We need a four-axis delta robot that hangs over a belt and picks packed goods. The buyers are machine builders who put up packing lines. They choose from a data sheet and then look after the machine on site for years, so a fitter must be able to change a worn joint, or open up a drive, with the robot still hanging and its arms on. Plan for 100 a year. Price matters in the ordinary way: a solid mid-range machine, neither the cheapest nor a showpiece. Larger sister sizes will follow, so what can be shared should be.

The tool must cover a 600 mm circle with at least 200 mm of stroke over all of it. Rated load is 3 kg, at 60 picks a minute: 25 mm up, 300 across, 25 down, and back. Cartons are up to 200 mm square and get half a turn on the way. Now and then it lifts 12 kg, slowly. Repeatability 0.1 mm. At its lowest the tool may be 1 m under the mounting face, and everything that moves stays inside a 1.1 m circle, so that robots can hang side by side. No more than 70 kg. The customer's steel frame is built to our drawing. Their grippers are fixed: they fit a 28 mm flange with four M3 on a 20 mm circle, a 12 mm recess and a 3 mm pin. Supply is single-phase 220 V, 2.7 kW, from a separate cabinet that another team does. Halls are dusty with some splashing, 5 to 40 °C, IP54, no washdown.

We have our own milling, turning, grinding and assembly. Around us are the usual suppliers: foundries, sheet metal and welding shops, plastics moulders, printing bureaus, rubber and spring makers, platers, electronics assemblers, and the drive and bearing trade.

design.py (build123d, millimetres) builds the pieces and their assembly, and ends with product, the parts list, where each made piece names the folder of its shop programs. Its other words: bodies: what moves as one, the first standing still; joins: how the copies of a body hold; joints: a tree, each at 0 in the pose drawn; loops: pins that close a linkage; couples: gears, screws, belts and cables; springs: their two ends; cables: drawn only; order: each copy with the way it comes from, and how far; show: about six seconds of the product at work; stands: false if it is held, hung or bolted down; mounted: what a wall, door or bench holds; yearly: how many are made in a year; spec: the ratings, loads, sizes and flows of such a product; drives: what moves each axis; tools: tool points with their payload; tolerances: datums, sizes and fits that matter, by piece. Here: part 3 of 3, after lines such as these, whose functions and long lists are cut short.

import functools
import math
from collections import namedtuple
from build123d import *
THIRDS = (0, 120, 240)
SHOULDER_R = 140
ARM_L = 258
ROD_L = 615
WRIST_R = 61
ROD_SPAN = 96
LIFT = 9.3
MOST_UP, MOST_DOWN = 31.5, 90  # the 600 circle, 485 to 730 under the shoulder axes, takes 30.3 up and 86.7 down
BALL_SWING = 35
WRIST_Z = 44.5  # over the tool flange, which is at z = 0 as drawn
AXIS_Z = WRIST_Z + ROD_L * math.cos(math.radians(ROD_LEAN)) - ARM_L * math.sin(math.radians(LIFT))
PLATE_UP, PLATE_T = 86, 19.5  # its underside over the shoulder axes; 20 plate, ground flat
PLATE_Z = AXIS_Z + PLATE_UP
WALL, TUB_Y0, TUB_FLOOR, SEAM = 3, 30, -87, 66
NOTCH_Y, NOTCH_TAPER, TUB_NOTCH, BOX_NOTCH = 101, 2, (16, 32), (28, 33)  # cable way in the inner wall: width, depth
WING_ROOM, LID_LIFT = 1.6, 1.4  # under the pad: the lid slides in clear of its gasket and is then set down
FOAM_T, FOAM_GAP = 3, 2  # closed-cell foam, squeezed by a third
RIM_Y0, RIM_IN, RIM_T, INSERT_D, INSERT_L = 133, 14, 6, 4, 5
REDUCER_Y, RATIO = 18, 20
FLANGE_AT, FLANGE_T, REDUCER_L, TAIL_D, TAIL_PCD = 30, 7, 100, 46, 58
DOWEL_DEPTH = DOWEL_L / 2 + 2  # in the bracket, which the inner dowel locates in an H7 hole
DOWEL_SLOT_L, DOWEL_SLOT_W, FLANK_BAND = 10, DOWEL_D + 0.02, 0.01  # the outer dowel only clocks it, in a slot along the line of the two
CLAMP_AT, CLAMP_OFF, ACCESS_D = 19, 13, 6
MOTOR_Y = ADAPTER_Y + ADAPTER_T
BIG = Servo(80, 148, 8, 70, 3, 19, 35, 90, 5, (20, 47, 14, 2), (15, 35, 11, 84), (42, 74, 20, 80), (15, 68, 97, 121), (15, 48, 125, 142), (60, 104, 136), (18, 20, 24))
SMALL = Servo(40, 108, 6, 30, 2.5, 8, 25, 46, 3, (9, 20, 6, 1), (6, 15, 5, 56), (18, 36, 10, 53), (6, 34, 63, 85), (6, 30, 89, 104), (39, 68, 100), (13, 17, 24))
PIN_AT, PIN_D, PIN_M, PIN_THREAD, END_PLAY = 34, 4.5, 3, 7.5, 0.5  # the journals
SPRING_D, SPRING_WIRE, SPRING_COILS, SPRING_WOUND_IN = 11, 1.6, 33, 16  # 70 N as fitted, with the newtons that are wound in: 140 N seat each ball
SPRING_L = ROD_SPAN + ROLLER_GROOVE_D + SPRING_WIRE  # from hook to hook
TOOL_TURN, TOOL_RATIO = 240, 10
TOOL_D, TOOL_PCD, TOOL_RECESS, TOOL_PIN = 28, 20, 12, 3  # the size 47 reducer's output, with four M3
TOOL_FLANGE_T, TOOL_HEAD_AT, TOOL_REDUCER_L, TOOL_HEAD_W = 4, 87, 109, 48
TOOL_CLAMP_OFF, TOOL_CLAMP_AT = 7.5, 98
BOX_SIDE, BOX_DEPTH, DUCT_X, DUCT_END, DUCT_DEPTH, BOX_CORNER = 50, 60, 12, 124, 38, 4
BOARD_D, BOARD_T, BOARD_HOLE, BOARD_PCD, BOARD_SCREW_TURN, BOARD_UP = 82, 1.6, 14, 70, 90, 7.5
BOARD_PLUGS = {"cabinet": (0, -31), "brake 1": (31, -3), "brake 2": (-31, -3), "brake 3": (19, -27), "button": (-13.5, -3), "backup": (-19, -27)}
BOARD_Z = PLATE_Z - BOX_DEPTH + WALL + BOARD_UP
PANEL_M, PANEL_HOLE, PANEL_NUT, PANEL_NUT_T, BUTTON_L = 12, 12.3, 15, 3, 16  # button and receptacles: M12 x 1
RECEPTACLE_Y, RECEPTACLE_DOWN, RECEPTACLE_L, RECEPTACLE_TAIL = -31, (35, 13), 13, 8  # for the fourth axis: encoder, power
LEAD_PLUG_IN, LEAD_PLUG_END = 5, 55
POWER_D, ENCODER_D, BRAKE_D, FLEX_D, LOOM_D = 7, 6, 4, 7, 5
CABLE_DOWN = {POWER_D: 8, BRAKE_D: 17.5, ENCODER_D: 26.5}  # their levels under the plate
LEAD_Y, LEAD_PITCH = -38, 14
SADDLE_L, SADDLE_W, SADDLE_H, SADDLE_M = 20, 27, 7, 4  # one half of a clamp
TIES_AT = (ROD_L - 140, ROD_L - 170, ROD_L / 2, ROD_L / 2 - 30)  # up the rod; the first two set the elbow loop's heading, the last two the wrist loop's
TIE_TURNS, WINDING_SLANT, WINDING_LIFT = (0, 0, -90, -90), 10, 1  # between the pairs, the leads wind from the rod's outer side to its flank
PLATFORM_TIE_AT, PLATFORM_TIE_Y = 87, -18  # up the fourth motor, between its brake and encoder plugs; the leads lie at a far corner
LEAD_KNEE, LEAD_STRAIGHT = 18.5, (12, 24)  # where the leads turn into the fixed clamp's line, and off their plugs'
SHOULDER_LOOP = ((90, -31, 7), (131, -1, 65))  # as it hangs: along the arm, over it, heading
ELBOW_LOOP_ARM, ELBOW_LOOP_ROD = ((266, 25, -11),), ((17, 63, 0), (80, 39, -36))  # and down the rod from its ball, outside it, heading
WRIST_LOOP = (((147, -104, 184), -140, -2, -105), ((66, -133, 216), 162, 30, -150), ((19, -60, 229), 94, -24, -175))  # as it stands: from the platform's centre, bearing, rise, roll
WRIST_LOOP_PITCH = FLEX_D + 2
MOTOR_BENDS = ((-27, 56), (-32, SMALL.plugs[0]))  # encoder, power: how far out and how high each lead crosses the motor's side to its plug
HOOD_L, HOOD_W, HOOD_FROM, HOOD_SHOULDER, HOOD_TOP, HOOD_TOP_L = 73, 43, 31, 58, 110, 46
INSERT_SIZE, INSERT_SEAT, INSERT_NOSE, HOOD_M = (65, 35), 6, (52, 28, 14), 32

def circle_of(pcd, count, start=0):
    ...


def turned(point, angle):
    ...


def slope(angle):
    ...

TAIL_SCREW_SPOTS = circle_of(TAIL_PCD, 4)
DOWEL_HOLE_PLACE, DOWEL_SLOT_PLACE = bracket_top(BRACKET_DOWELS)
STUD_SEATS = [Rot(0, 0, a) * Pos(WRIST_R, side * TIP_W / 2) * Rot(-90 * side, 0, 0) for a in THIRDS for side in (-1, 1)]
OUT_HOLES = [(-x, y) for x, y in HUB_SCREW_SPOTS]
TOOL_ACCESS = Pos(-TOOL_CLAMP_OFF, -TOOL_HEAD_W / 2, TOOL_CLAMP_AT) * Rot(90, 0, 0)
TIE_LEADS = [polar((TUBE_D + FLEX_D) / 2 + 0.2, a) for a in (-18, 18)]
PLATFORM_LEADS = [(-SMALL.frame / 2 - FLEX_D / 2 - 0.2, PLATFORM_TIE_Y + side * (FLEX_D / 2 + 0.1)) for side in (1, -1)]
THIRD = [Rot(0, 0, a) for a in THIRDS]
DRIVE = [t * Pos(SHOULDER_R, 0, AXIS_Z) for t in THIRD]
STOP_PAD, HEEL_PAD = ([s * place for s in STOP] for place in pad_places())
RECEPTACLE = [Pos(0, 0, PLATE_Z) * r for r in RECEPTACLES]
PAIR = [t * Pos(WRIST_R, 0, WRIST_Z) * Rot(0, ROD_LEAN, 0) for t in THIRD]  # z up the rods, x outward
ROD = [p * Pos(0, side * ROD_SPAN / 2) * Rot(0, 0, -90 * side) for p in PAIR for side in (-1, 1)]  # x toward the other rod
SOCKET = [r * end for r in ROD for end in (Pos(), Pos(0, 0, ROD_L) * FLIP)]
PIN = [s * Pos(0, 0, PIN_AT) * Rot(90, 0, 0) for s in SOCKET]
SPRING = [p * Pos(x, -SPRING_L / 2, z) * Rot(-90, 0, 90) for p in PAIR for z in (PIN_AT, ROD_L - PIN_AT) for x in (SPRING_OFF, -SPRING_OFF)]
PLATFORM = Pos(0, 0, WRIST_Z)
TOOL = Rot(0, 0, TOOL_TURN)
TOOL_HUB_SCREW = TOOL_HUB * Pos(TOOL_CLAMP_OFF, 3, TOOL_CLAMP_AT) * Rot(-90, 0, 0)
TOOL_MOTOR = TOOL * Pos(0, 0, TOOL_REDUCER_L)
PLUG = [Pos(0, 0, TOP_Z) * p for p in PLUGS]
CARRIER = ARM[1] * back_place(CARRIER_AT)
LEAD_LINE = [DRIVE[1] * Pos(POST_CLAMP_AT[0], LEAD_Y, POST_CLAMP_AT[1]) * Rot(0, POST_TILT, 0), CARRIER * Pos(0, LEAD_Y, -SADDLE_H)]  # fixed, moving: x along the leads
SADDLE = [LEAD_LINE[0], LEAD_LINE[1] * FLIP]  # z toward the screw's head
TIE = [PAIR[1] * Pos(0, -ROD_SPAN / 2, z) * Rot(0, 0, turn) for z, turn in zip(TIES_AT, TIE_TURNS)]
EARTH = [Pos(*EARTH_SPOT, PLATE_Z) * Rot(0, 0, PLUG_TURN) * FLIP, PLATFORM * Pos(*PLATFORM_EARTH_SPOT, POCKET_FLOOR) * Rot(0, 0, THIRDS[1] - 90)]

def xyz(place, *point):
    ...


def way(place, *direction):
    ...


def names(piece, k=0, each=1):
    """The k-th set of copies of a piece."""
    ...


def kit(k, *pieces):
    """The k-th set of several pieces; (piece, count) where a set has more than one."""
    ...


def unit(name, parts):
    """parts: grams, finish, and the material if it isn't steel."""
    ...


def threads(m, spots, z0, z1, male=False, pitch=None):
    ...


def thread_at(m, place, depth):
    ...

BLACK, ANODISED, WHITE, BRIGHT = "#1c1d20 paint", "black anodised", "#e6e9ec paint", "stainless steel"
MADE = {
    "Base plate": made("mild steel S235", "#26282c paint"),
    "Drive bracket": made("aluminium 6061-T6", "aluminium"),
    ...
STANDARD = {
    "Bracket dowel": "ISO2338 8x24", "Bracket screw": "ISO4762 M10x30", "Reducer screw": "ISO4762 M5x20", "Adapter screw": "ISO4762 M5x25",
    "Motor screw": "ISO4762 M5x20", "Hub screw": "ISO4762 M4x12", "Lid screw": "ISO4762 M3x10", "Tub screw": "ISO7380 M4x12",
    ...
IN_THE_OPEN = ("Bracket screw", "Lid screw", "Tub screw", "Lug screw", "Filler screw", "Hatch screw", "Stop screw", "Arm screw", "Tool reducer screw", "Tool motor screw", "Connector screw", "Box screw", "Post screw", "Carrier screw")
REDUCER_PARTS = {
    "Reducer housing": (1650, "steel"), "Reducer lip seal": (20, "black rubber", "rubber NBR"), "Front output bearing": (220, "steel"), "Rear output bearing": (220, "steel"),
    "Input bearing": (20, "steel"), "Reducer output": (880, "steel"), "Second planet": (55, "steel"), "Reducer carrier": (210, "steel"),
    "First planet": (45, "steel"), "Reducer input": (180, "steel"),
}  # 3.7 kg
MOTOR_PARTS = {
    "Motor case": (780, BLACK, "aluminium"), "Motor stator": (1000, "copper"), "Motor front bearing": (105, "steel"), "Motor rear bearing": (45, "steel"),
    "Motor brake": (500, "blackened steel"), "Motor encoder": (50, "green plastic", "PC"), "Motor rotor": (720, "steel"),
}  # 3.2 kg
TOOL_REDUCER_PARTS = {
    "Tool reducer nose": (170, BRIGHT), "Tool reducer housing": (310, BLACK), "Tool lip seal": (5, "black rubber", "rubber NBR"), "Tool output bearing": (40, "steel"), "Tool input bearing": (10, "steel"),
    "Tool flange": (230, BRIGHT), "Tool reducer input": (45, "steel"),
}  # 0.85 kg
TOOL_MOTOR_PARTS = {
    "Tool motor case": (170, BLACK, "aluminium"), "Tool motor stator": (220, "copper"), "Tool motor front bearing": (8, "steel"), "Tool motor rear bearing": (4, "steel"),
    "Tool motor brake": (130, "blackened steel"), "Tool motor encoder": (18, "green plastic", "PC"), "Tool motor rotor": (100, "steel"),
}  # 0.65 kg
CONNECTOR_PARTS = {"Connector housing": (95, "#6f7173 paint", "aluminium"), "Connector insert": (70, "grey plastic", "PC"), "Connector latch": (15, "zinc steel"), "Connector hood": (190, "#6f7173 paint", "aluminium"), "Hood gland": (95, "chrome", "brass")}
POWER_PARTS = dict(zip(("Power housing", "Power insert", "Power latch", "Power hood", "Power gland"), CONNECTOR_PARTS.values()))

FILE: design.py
pieces = {
    **{name: dict(folder=name.lower().replace(" ", "_"), **piece) for name, piece in MADE.items()},
    **{name: dict(bought=size, **({"finish": BRIGHT} if name in IN_THE_OPEN else {})) for name, size in STANDARD.items()},
    **unit("planetary reducer, size 90, flange output, 20:1, 130 N m (390 in an emergency stop), play 1 arcmin at most", REDUCER_PARTS),
    **unit("AC servo motor 80 mm, 220 V 750 W, 2.39 N m, 3000 rpm (6000 at most), IP65, with 24 V brake, absolute encoder and thermal protector (PTC)", MOTOR_PARTS),
    **unit("planetary reducer, size 47, flange output, 10:1, 14 N m", TOOL_REDUCER_PARTS),
    **unit("AC servo motor 40 mm, 220 V 100 W, 0.32 N m, 3000 rpm, IP65, with 24 V brake and absolute encoder", TOOL_MOTOR_PARTS),
    **unit("industrial connector size 10B, male, 16 pins 400 V 16 A, 12 pins 10 A and earth, coding A, IP65, with latches and M32 gland", POWER_PARTS),
    **unit("industrial connector size 10B, female, 42 pins 250 V 10 A, coding B, IP65, with latches and M32 gland", CONNECTOR_PARTS),
    "Carbon tube": dict(bought="carbon fibre tube 16 x 13 x 533", material="carbon fibre", finish="#2b2c2f plastic", grams=57),
    "Brake release button": dict(bought="push button M12 x 1, IP65, normally open, 36 V 2 A", material="brass", finish="chrome", grams=8, threads=threads(PANEL_M, [(0, 0)], 0, -BUTTON_L, True, 1)),
    **{
        name: dict(bought="lock nut M12 x 1", material="brass", finish="chrome", grams=2, threads=threads(PANEL_M, [(0, 0)], -WALL, -WALL - PANEL_NUT_T, pitch=1))
        for name in ("Button nut", "Receptacle nut")
    },
    "Rim insert": dict(bought="knurled heat-set insert M3 x 5 with a head 6 x 2", material="brass", finish="brass", grams=0.6, threads=threads(3, [(0, 0)], FOAM_GAP, -INSERT_L)),
    "Heat paste": dict(bought="thermal gap filler, two-part silicone, 3 W/mK", material="silicone", finish="grey rubber", grams=1),
    "Access plug": dict(bought="blanking plug for a 6 mm hole", material="rubber NBR", finish="black rubber", grams=0.2),
    "Platform tie": dict(bought="cable tie 3 x 250", material="PA6", finish="black plastic", grams=0.8, flexible=True),
    "Earth lug": dict(bought="ring terminal M5, 1.5 mm2", material="copper", finish="tin", grams=1),
    "Toothed washer": dict(bought="toothed lock washer DIN 6797 M5", material="steel", finish="zinc steel", grams=0.3),
    **{
        name: dict(bought=f"flanged button head screw ISO 7380-2 M{m} x {length}, A2", material="stainless steel 304", finish=BRIGHT, grams=grams, threads=threads(m, [(0, 0)], 0, -length, True))
        for name, m, length, grams in (("Roller screw", PIN_M, 6, 0.6), ("Clamp screw", SADDLE_M, 20, 2.4))
    },
    "Cable tie": dict(bought="cable tie 3 x 100", material="PA6", finish="black plastic", grams=0.3, flexible=True),
}
for hood, gland in (("Power hood", "Power gland"), ("Connector hood", "Hood gland")):
    pieces[hood]["threads"] = threads(HOOD_M, [(0, 0)], HOOD_TOP, HOOD_TOP - 8, pitch=1.5)
    pieces[gland]["threads"] = threads(HOOD_M, [(0, 0)], 0, -8, True, 1.5)
for lead, coding in (("Encoder", "A-coded, 8 pins, 30 V 2 A"), ("Power", "M-coded, 5 pins and earth, 630 V 8 A")):
    both_ends = threads(PANEL_M, [(0, 0)], 0, -RECEPTACLE_TAIL, True, 1) + threads(PANEL_M, [(0, 0)], RECEPTACLE_L, LEAD_PLUG_IN - 2, pitch=1)
    pieces[f"{lead} receptacle"] = dict(bought=f"M12 panel connector, female, {coding}, IP67", material="brass", finish="chrome", grams=14, threads=both_ends)
    pieces[f"{lead} lead plug"] = dict(bought=f"M12 cable plug, male, {coding}, IP67", material="PA6", finish="black plastic", grams=18, threads=threads(PANEL_M, [(0, 0)], RECEPTACLE_L, LEAD_PLUG_IN, True, 1))
pieces["Reducer housing"]["threads"] = threads(5, TAIL_SCREW_SPOTS, REDUCER_L, REDUCER_L - 11.5)
pieces["Reducer output"]["threads"] = threads(6, OUT_HOLES, 0, 13)
pieces["Reducer input"]["threads"] = [thread_at(4, Pos(CLAMP_OFF, -0.5, REDUCER_L + CLAMP_AT) * Rot(-90, 0, 0), 12)]
pieces["Tool reducer housing"]["threads"] = threads(3, circle_of(SMALL.pcd, 4, 45), TOOL_REDUCER_L, TOOL_REDUCER_L - 9)
pieces["Tool flange"]["threads"] = threads(3, circle_of(TOOL_PCD, 4), 0, 6.5)
pieces["Tool reducer input"]["threads"] = [thread_at(3, Pos(TOOL_CLAMP_OFF, -0.5, TOOL_CLAMP_AT) * Rot(-90, 0, 0), 7)]

# ---- Links and joints
RODS = [f"rod {k + 1}{side}" for k in range(3) for side in "ab"]
bodies, joints, loops, couples, drives, joins = {"frame": ["Base plate-1"]}, [], [], [], [], []

for k, drive in enumerate(DRIVE):
    n, axis = k + 1, dict(at=xyz(drive), axis=way(drive, 0, 1, 0))
    bodies[f"arm {n}"] = kit(k, "Upper arm", "Reducer output", ("Second planet", 3), "Arm dowel", ("Arm screw", 7), ("Ball stud", 2))
    bodies[f"carrier {n}"] = kit(k, "Reducer carrier", ("First planet", 3))
    bodies[f"rotor {n}"] = kit(k, "Motor rotor", "Reducer input", "Hub screw")
    others = {f"shoulder {m}": 45 for m in (1, 2, 3) if m != n}  # one arm reaches its lowest only with the other two lowered; all three rise to the top together
    joints += [
        dict(name=f"shoulder {n}", type="hinge", on="frame", moves=f"arm {n}", range=[LIFT - MOST_UP, LIFT + MOST_DOWN], after=others, **axis),
        dict(name=f"carrier {n}", type="hinge", on="frame", moves=f"carrier {n}", **axis),
        dict(name=f"rotor {n}", type="hinge", on="frame", moves=f"rotor {n}", **axis),
    ]
    couples += [
        dict(follows=f"carrier {n}", drive=f"shoulder {n}", ratio=4, between=kit(k, "Reducer carrier", "Reducer output"), unit=True),
        dict(follows=f"rotor {n}", drive=f"carrier {n}", ratio=RATIO / 4, between=kit(k, "Reducer input", "Reducer carrier"), unit=True),
    ]
    drives.append(dict(joint=f"shoulder {n}", by=kit(k, "Motor stator", "Motor rotor"), rated=45, peak=135, speed=1500, brake=True))  # 2.39 and 7.16 N m x 20 x 0.94; 5000 rpm gives the tool 10 m/s
    joins += [[*kit(k, "Motor rotor", "Reducer input"), "clamp"], [*kit(k, "Rim strip", "Tub"), "glue"], [*kit(k, "Arm dowel", "Reducer output"), "press"]]
    joins += [[copy, "Base plate-1", "press"] for copy in kit(k, ("Bracket dowel", 2), ("Stop dowel", 2))]
    joins += [[*kit(k, "Tub lug", "Tub"), "glue"], [*kit(k, "Heel pad", "Arm stop"), "glue"], [*kit(k, "Heat paste", "Motor adapter"), "glue"], [f"Access plug-{n + 1}", f"Motor adapter-{n}", "press"]]
    joins += [[copy, f"Rim strip-{n}", "press"] for copy in names("Rim insert", k, 4)] + [[f"Hatch insert-{n}", "Junction box-1", "press"], [*kit(k, "Lug insert", "Tub lug"), "press"]]  # knurled and set hot
    joins += [[f"Grommet-{n}", "Junction box-1", "glue"], [*kit(k, "Stop pad", "Arm stop"), "glue"], [*kit(k, "Lid gasket", "Rim strip"), "glue"], [f"Pad seal-{n}", "Base plate-1", "glue"]]
joins += [["Box gasket-1", "Base plate-1", "glue"], ["Hatch gasket-1", "Box hatch-1", "glue"], ["Access plug-1", "Tool reducer housing-1", "press"], ["Platform tie-1", "Tool motor case-1", "tie"]]
for k, (rod, place) in enumerate(zip(RODS, ROD)):
    bodies[rod] = kit(k, "Carbon tube", ("Socket", 2), ("Liner", 2), ("Cross pin", 2), ("Roller", 4), ("Roller screw", 4))
    ball = dict(type="ball", axis=way(THIRD[k // 2], 0, 1, 0))
    swing = dict(tilt=[-BALL_SWING, BALL_SWING], lean=[-BALL_SWING, BALL_SWING], turn=[-95, 30])
    joints.append(dict(name=f"elbow {rod[4:]}", on=f"arm {k // 2 + 1}", moves=rod, at=xyz(place, 0, 0, ROD_L), range=swing, **ball))
    if k:
        loops.append(dict(between=[rod, "platform"], at=xyz(place), **ball))
    else:
        joints.append(dict(name="wrist 1a", on=rod, moves="platform", at=xyz(place), range={**swing, "turn": [-BALL_SWING, BALL_SWING]}, **ball))
    for end in (2 * k, 2 * k + 1):
        joins += [[f"Carbon tube-{k + 1}", *names("Socket", end), "glue"], [*kit(end, "Liner", "Socket"), "press"], [*kit(end, "Cross pin", "Socket"), "press"]]
TIES = names("Cable tie", 0, len(TIE))
bodies["arm 2"] += kit(0, "Lead carrier", ("Carrier screw", 2)) + kit(1, ("Lead clamp", 2), "Clamp screw")
bodies["rod 2a"] += TIES
joins += [[copy, "Carbon tube-3", "tie"] for copy in TIES] + [["Tool motor rotor-1", "Tool reducer input-1", "clamp"]]
TOOL_REDUCER_KIT = kit(0, *[(p, 2) if p == "Tool output bearing" else p for p in TOOL_REDUCER_PARTS])
EARTH_KIT = ("Earth lug", "Toothed washer", "Earth screw")
bodies["tool"] = ["Tool flange-1"]
bodies["tool rotor"] = ["Tool motor rotor-1", "Tool reducer input-1", "Tool hub screw-1"]
bodies["platform"] = [copy for copy in TOOL_REDUCER_KIT + kit(0, "Platform", *TOOL_MOTOR_PARTS, ("Tool reducer screw", 8), ("Tool motor screw", 4), "Access plug", "Platform tie") + names("Ball stud", 1, 6) + kit(1, *EARTH_KIT) if copy not in bodies["tool"] + bodies["tool rotor"]]
joints += [
    dict(name="tool turn", type="hinge", on="platform", moves="tool", at=xyz(TOOL), axis=[0, 0, 1], range=[-360, 360]),
    dict(name="tool rotor", type="hinge", on="platform", moves="tool rotor", at=xyz(TOOL_MOTOR), axis=[0, 0, 1]),
]
couples.append(dict(follows="tool rotor", drive="tool turn", ratio=TOOL_RATIO, between=["Tool reducer input-1", "Tool flange-1"], unit=True))
drives.append(dict(joint="tool turn", by=["Tool motor stator-1", "Tool motor rotor-1"], rated=3.1, peak=9.2, speed=1800, brake=True))  # 0.32 and 0.95 N m x 10 x 0.97
HOOK_IN = (SPRING_L - ROD_SPAN) / 2 + SPRING_WIRE
springs = [{"copy": f"Spring-{k + 1}", "from": [RODS[k // 4 * 2], xyz(place, 0, 0, HOOK_IN)], "to": [RODS[k // 4 * 2 + 1], xyz(place, 0, 0, SPRING_L - HOOK_IN)]} for k, place in enumerate(SPRING)]
for k in range(3):
    bodies[RODS[2 * k]] += names("Spring", k, 4)  # they hang between both rods

# ---- Order of assembly; lids, tubs and hatch come off again with the arms in place
UP, DOWN = [0, 0, 1], [0, 0, -1]


def put(copies, side, travel):
    return {"put": copies, "from": side, "travel": travel}


order = [{"put": ["Base plate-1"]}, put(names("Bracket dowel", 0, 6), DOWN, 20), put(names("Drive bracket", 0, 3), DOWN, 20), put(names("Bracket screw", 0, 12), UP, 45)]
for k, drive in enumerate(DRIVE):
    reducer = kit(k, *[(p, 3) if "planet" in p else p for p in REDUCER_PARTS])
    order += [put(reducer, way(drive, 0, -1, 0), 115), put(names("Hub screw", k), DOWN, 25), put(names("Reducer screw", k, 8), way(drive, 0, -1, 0), 40)]
for k, drive in enumerate(DRIVE):  # the hub's screw is drawn tight last, through the adapter
    behind = way(drive, 0, 1, 0)
    order += [put(names("Motor adapter", k), behind, 35), put(names("Adapter screw", k, 4), behind, 45), put(kit(k, *MOTOR_PARTS), behind, 40), put(names("Motor screw", k, 4), behind, 165)]
    order += [put(names("Access plug", k + 1), DOWN, 10), {"put": names("Heat paste", k), "in_place": "poured"}]
order += [
    *[put([copy], DOWN, 15) for copy in kit(0, *EARTH_KIT)],
    *[put(kit(0, *[(p, 2) if "latch" in p else p for p in parts]), UP, 10) for parts in (POWER_PARTS, CONNECTOR_PARTS)],
    put(names("Connector screw", 0, 8), UP, 150),
    {"group": "box", "steps": [
        {"put": ["Junction box-1"]}, put(names("Hatch insert", 0, 3), DOWN, 12), put(names("Grommet", 0, 3), UP, 40),
        put(kit(0, "Encoder receptacle", "Power receptacle"), way(THIRD[1], 1, 0, 0), 12), put(names("Receptacle nut", 0, 2), way(THIRD[1], -1, 0, 0), 10),
    ]},
    put(["Box gasket-1"], DOWN, 10), put(["@box"], DOWN, 20), put(names("Box screw", 0, 3), DOWN, 50),
    {"group": "hatch", "steps": [
        {"put": ["Box hatch-1"]}, put(["Hatch gasket-1"], UP, 10), put(["Brake release button-1"], DOWN, 25), put(["Button nut-1"], UP, 25),
        put(["Brake board-1"], UP, 20), put(names("Board screw", 0, 3), UP, 25),
    ]},
    put(["@hatch"], DOWN, 40), put(names("Hatch screw", 0, 3), DOWN, 15), put(kit(0, "Encoder lead plug", "Power lead plug"), way(THIRD[1], 1, 0, 0), 12),
]
for k, drive in enumerate(DRIVE):
    n, ahead, behind = k + 1, way(drive, 0, -1, 0), way(drive, 0, 1, 0)
    order += [
        put(names("Pad seal", k), behind, 5), put(names("Wall filler", k), ahead, 20), put(names("Filler screw", k, 2), ahead, 15),
        {"group": f"collar {n}", "steps": [{"put": names("Collar", k)}, put(names("Collar O-ring", k), ahead, 10)]},
        put([f"@collar {n}"], ahead, 20), put(names("Collar screw", k, 4), ahead, 20),
        {"group": f"stop {n}", "steps": [{"put": names("Arm stop", k)}, put(names("Stop pad", k), way(STOP_PAD[k], 0, 0, -1), 10), put(names("Heel pad", k), way(HEEL_PAD[k], 0, 0, -1), 10)]},
        put(names("Stop dowel", k, 2), DOWN, 10), put([f"@stop {n}"], DOWN, 10), put(names("Stop screw", k, 2), UP, 40), put(names("Arm dowel", k), ahead, 10),
        {"group": f"upper arm {n}", "steps": [{"put": names("Upper arm", k)}, put(names("Ball stud", 2 * k), ahead, 16), put(names("Ball stud", 2 * k + 1), behind, 16)]},
        put([f"@upper arm {n}"], ahead, 30), put(names("Arm screw", k, 7), ahead, 52),
    ]
for k, drive in enumerate(DRIVE):
    order += [
        {"group": f"tub {k + 1}", "steps": [
            {"put": names("Tub", k)}, put(names("Rim strip", k), UP, 30), put(names("Rim insert", k, 4), UP, 10), put(names("Lid gasket", k), UP, 30),
            put(names("Tub lug", k), UP, 15), put(names("Lug insert", k), UP, 10),
        ]},
        put([f"@tub {k + 1}"], DOWN, 175), put(names("Tub screw", k, 2), way(drive, 0, -1, 0), 80), put(names("Lug screw", k), UP, 35),
    ]
order += [put(["Lead post-1"], DOWN, 20), put(names("Post screw", 0, 2), UP, 35), put(["Lead carrier-1"], way(CARRIER, 0, 0, 1), 10), put(names("Carrier screw", 0, 2), way(CARRIER, 0, 0, 1), 15)]
for k, place in enumerate(SADDLE):  # the leads are laid in between the halves, at marks on their jackets
    order += [put([copy], way(place, 0, 0, 1), 25) for copy in kit(k, ("Lead clamp", 2), "Clamp screw")]
for k, rod in enumerate(RODS):
    steps = [{"put": names("Carbon tube", k)}]
    for end in (2 * k, 2 * k + 1):
        steps += [put(names("Socket", end), way(SOCKET[end], 0, 0, -1), 30), put(names("Liner", end), way(SOCKET[end], 1, 0, 0), 15), put(names("Cross pin", end), way(PIN[end], 0, 0, 1), 40)]
        steps += [put(names(piece, 2 * end + n), way(PIN[end], 0, 0, side), 15) for piece in ("Roller", "Roller screw") for n, side in enumerate((1, -1))]
    order.append({"group": rod, "steps": steps})
order.append({"group": "platform", "steps": [
    {"put": ["Platform-1"]}, *[put(names("Ball stud", 6 + k), way(seat, 0, 0, 1), 16) for k, seat in enumerate(STUD_SEATS)], *[put([copy], UP, 25) for copy in kit(1, *EARTH_KIT)],
    put(TOOL_REDUCER_KIT, DOWN, 90), put(["Tool hub screw-1"], way(TOOL_HUB_SCREW, 0, 0, 1), 35), put(names("Tool reducer screw", 0, 8), DOWN, 15), put(kit(0, *TOOL_MOTOR_PARTS), UP, 30), put(names("Tool motor screw", 0, 4), UP, 120),
    put(["Access plug-1"], way(TOOL * TOOL_ACCESS, 0, 0, 1), 10),
]})
for k, (rod, place) in enumerate(zip(RODS, ROD)):
    order.append(put([f"@{rod}"], way(place, -1, 0, 0), 12))
    if not k:
        order.append(put(["@platform"], way(place, 1, 0, 0), 12))
order += [put(names("Spring", k), way(PAIR[k // 4], (1, -1)[k % 2], 0, 0), 15) for k in range(12)]
order.append({"put": [*TIES, "Platform tie-1"], "in_place": "tied"})
for k, drive in enumerate(DRIVE):
    order += [{"put": names("Lid", k), "path": [[0, 0, LID_LIFT], way(drive, 0, 62, 0), [0, 0, 50]]}, put(names("Lid screw", k, 4), UP, 50)]


def shoulders(x, y, drop):
    angles = {}
    for n, a in enumerate(THIRDS, 1):
        u, v = turned((x, y), -a)
        out, down = u + WRIST_R - SHOULDER_R, AXIS_Z - WRIST_Z + drop
        reach = math.hypot(out, down)
        inner = math.acos((reach**2 + ARM_L**2 + v**2 - ROD_L**2) / (2 * reach * ARM_L))
        angles[f"shoulder {n}"] = round(math.degrees(math.atan2(down, out) - inner) + LIFT, 1)
    return angles


PICK, PLACE = (-270, -60), (270, 60)
STATIONS = [(PICK, 110, -180, 0.8), (PICK, 220, -180, 0.5), (PICK, 110, -180, 0.5), ((0, 0), 80, 0, 0.6), (PLACE, 110, 180, 0.6), (PLACE, 220, 180, 0.5), (PLACE, 110, 180, 0.5), ((0, -260), 150, 90, 0.8), ((0, 0), -72, 0, 0.8), ((0, 0), 0, 0, 0.4)]
show = [dict(move={**shoulders(*spot, drop), "tool turn": turn}, seconds=seconds) for spot, drop, turn, seconds in STATIONS]


# ---- Cables
def bends(d, *corners):
    """A way along straight lines from corner to corner, each (body, point), rounded at a little over three diameters."""
    points = [Vector(*p) for _, p in corners]
    ways = [(b - a).normalized() for a, b in zip(points, points[1:])]
    through = [(corners[0][0], points[0], ways[0])]
    for (body, _), point, into, out in zip(corners[1:], points[1:], ways, ways[1:]):
        back = 3.1 * d * slope(into.get_angle(out) / 2)
        through += [(body, point - into * back, into), (body, point + out * back, out)] if back > 0.5 else [(body, point, out)]
    return [*through, (corners[-1][0], points[-1], ways[-1])]


def loop(body, place, y, points):
    """A way that hangs free, through (x, z, heading) at y."""
    return [(body, xyz(place, x, y, z), way(place * Rot(0, -heading, 0), 1, 0, 0)) for x, z, heading in points]


def cable(d, finish, through):
    return dict(d=d, finish=finish, through=[[body, [round(v, 2) for v in p], [round(v, 4) for v in w]] for body, p, w in through])


def run(d, finish, *corners):
    return cable(d, finish, bends(d, *corners))


def on(body, place, *points):
    return [(body, xyz(place, *p)) for p in points]


def fixed(place, *points):
    return on("frame", place, *points)


def from_plug(plug, x, y, down):
    """From a connector's insert through the plate, to a level in the junction box."""
    return fixed(PLUG[plug], (x, y, INSERT_SEAT), (x, y, -PLATE_T - down))


def from_board(plug, down):
    return fixed(Pos(*BOARD_PLUGS[plug]), (0, 0, BOARD_Z + BOARD_T), (0, 0, PLATE_Z - down))


def to_shoulder(k, d, x, plug):
    """Along the duct, through the grommet, and beside the motor to one of its plugs."""
    level, plug_y, plug_z = PLATE_Z - CABLE_DOWN[d], MOTOR_Y + BIG.plugs[plug], AXIS_Z + BIG.frame / 2 + (15, 15, 9)[plug]
    return fixed(THIRD[k], (25, 60, level), (25, NOTCH_Y, level), (x, NOTCH_Y, level), (x, plug_y, plug_z), (SHOULDER_R - (9, 9, 6.5)[plug], plug_y, plug_z))


def to_tool(n, plug):
    """A lead with a plug at each end: from the junction box through the fixed clamp, beside the second arm, and down one of its rods to the fourth motor."""
    y, half = (n - 0.5) * LEAD_PITCH, SADDLE_L / 2
    tie, held, z, entry = TIE_LEADS[n], PLATFORM_LEADS[n], SMALL.plugs[plug], (-4.5, 29) if plug == 2 else (-6.5, 34)
    beside_arm, down_rod = DRIVE[1] * Rot(0, -LIFT, 0) * Pos(0, LEAD_Y), PAIR[1] * Pos(0, -ROD_SPAN / 2, ROD_L) * Rot(0, 90, 0)
    arch = [PLATFORM * THIRD[1] * Pos(*point) * Rot(0, 0, bearing) * Rot(0, -rise, 0) * Rot(roll, 0, 0) for point, bearing, rise, roll in WRIST_LOOP]
    along_rod, (out, low) = [place * Pos(*tie) for place in TIE], MOTOR_BENDS[n]
    winding = TIE[1] * Rot(0, 0, TIE_TURNS[2] / 2) * Pos(tie[0] + WINDING_LIFT, tie[1], (TIES_AT[2] - TIES_AT[1]) / 2) * Rot(-WINDING_SLANT, 0, 0)
    return [
        *bends(FLEX_D, *fixed(RECEPTACLE[n], (0, 0, LEAD_PLUG_END), (0, 0, LEAD_PLUG_END + LEAD_STRAIGHT[n])), *fixed(LEAD_LINE[0], (-LEAD_KNEE, y, 0), (half, y, 0))),
        *loop("arm 2", beside_arm, y, SHOULDER_LOOP),
        *bends(FLEX_D, *on("arm 2", LEAD_LINE[1], (-half, y, 0), (half, y, 0))),
        *loop("arm 2", beside_arm, y, ELBOW_LOOP_ARM),
        *loop("rod 2a", down_rod, 1.2 * tie[1], ELBOW_LOOP_ROD),
        *[("rod 2a", xyz(place), way(place, 0, 0, -1)) for place in (*along_rod[:2], winding, *along_rod[2:])],
        *[(body, xyz(place, 0, (n - 0.5) * WRIST_LOOP_PITCH, 0), way(place, 1, 0, 0)) for body, place in zip(("rod 2a", "platform", "platform"), arch)],
        *bends(FLEX_D, *on("platform", TOOL_MOTOR, (*held, PLATFORM_TIE_AT), (*held, low), *[(out, entry[1], h) for h in sorted({low, z})], (*entry, z))),
    ]


# Rails, all from the cabinet:
# The spec's 220 V and 2.7 kW are the cabinet's; the four motors take 2.35 kW of it, and the board sees 24 V only.
# - Motor phases, 220 V: a servo drive for each axis, through the power connector's 16 A pins. Shoulders 4 A rated, 12 A peak, on 4 x 1 mm2.
#   Tool 1 A, 3.3 A peak, through the M-coded receptacle, on a flex lead of 4 x 0.75 + 2 x 0.34 mm2, whose earthed screen is the first metal that chafing bares.
#   Both of the tool's leads are robot cable, rated for a twist of 360 degrees a metre each way.
# - Brakes, 24 V, 2 A, on the 10 A pins: a relay contact in the cabinet for each. The shoulders' (0.4 A each) pass the brake board, which clamps each coil at 40 V, so that it drops in about 20 ms.
#   The tool's (0.3 A) runs in its power lead, and on from the power plug to the brake plug; its varistor is in the cabinet.
# - Hand release, 24 V, 2 A: live only while the cabinet's key switch is held at RELEASE and the drives are off. The button passes it to the shoulders' brakes; a watch line tells the cabinet of a stuck button.
# - Encoders, 5 V, 0.1 A each: to each drive's feedback input, through the feedback connector (the tool's by the A-coded receptacle). The board's 3.6 V cell keeps their turn counts, and its capacitor bridges a change of cell.
# - Earth: from the power connector to the base plate, in each power cable to its motor, and from the fourth motor's plug to the platform.
# - Each drive limits its motor's current, and trips on overload or on the shoulder motor's PTC, which shares the encoder cable.
#   The covers are closed: the heat goes up the adapters and brackets into the base plate, 0.25 K/W, so a motor at its rating runs 25 K over the plate.
# - The board's leads are 180 mm longer than drawn and lie looped in the box, so that the hatch comes down clear of the tubs
# - The stop button and its two-channel relay are in the cabinet: the drives brake the arms, then lose their power, and the brakes drop (stop category 1).
# - The shoulders' drives have a safety-rated speed limit, which cuts their torque without the controller.
ORANGE, GREEN, GREY, GREEN_YELLOW = "orange rubber", "green rubber", "grey rubber", "#9bbf30 rubber"
cables = []
for k, (power, feedback) in enumerate((((16, 0), (14, -4)), ((-16, 4), (-12, 0)), ((2, -2), (2, 0)))):
    cables += [
        run(POWER_D, ORANGE, *from_plug(0, *power, CABLE_DOWN[POWER_D]), *to_shoulder(k, POWER_D, 94, 0)),
        run(BRAKE_D, GREY, *from_board(f"brake {k + 1}", CABLE_DOWN[BRAKE_D]), *to_shoulder(k, BRAKE_D, 86, 1)),
        run(ENCODER_D, GREEN, *from_plug(1, *feedback, CABLE_DOWN[ENCODER_D]), *to_shoulder(k, ENCODER_D, 78, 2)),
    ]
cables += [
    run(LOOM_D, GREEN, *from_plug(1, 20, -12, 8), *fixed(RECEPTACLE[0], (0, 0, -28), (0, 0, -RECEPTACLE_TAIL))),
    run(LOOM_D, ORANGE, *from_plug(0, 26, -4, RECEPTACLE_DOWN[1]), *fixed(RECEPTACLE[1], (0, 0, -40), (0, 0, -RECEPTACLE_TAIL))),
    cable(FLEX_D, "black rubber", to_tool(0, 2)),
    cable(FLEX_D, "black rubber", to_tool(1, 0)),
    run(LOOM_D, GREY, *from_plug(0, -9, -5, 0), *from_board("cabinet", 25)[::-1]),
    run(2.5, "red rubber", *from_board("backup", 22), *from_plug(1, -22, -8, 13)[::-1]),
    run(3, GREEN_YELLOW, *from_plug(0, 9, 5, 13), *fixed(EARTH[0], (33, 0, 2.5), (14, 0, 2.5))),
    run(2, GREEN_YELLOW, *on("platform", EARTH[1], (14, 0, 2.5), (22, 0, 2.5), (22, 0, 20)), *on("platform", TOOL_MOTOR, (-30, -14, -30), (-36, 0, -10), (-14, 27, SMALL.plugs[0]), (-6.5, 27, SMALL.plugs[0]))),
    run(3, "black rubber", *on("platform", TOOL_MOTOR, *[(x, 30, z) for x, z in ((-6.5, SMALL.plugs[0] + 5), (-17, SMALL.plugs[0] + 5), (-17, SMALL.plugs[1]), (-6.5, SMALL.plugs[1]))])),
    *[run(1.4, colour, *fixed(Pos(0, y, PLATE_Z - BOX_DEPTH + BUTTON_L), (0, 0, 4), (0, 0, 10)), *fixed(Pos(*BOARD_PLUGS["button"]) * Pos(0, y / 2), (0, 0, PLATE_Z - BOX_DEPTH + BUTTON_L + 10), (0, 0, BOARD_Z + BOARD_T))) for y, colour in ((3, "red rubber"), (-3, "blue rubber"))],
]

product = {
    "name": "Four-axis delta robot, 600 mm, 3 kg",
    "yearly": 100,
    "pieces": pieces,
    "bodies": bodies,
    "joins": joins,
    "joints": joints,
    "loops": loops,
    "couples": couples,
    "springs": springs,
    "drives": drives,
    "tools": [{"on": "Tool flange-1", "at": xyz(TOOL), "payload_kg": 3}],
    "cables": cables,
    "order": order,
    "show": show,
    "stands": False,
    "mounted": ["Base plate-1"],
    "tolerances": {"Drive bracket": {"features": [{"at": xyz(DOWEL_SLOT_PLACE, 0, side * DOWEL_SLOT_W / 2, -DOWEL_DEPTH / 2), "place": FLANK_BAND} for side in (1, -1)]}},
    # IP54 rests on the motors, the reducers with their plugged adapters, the connectors and the gasketed junction box. Tub and lid keep off drips and splashes, and breathe at their seams under the plate.
    "spec": {"grams": 60000, "volts": 220, "watts": 2700, "ip": 54, "loads": [{"on": "Tool flange-1", "newtons": 120, "way": DOWN}]},  # 12 kg at most
}
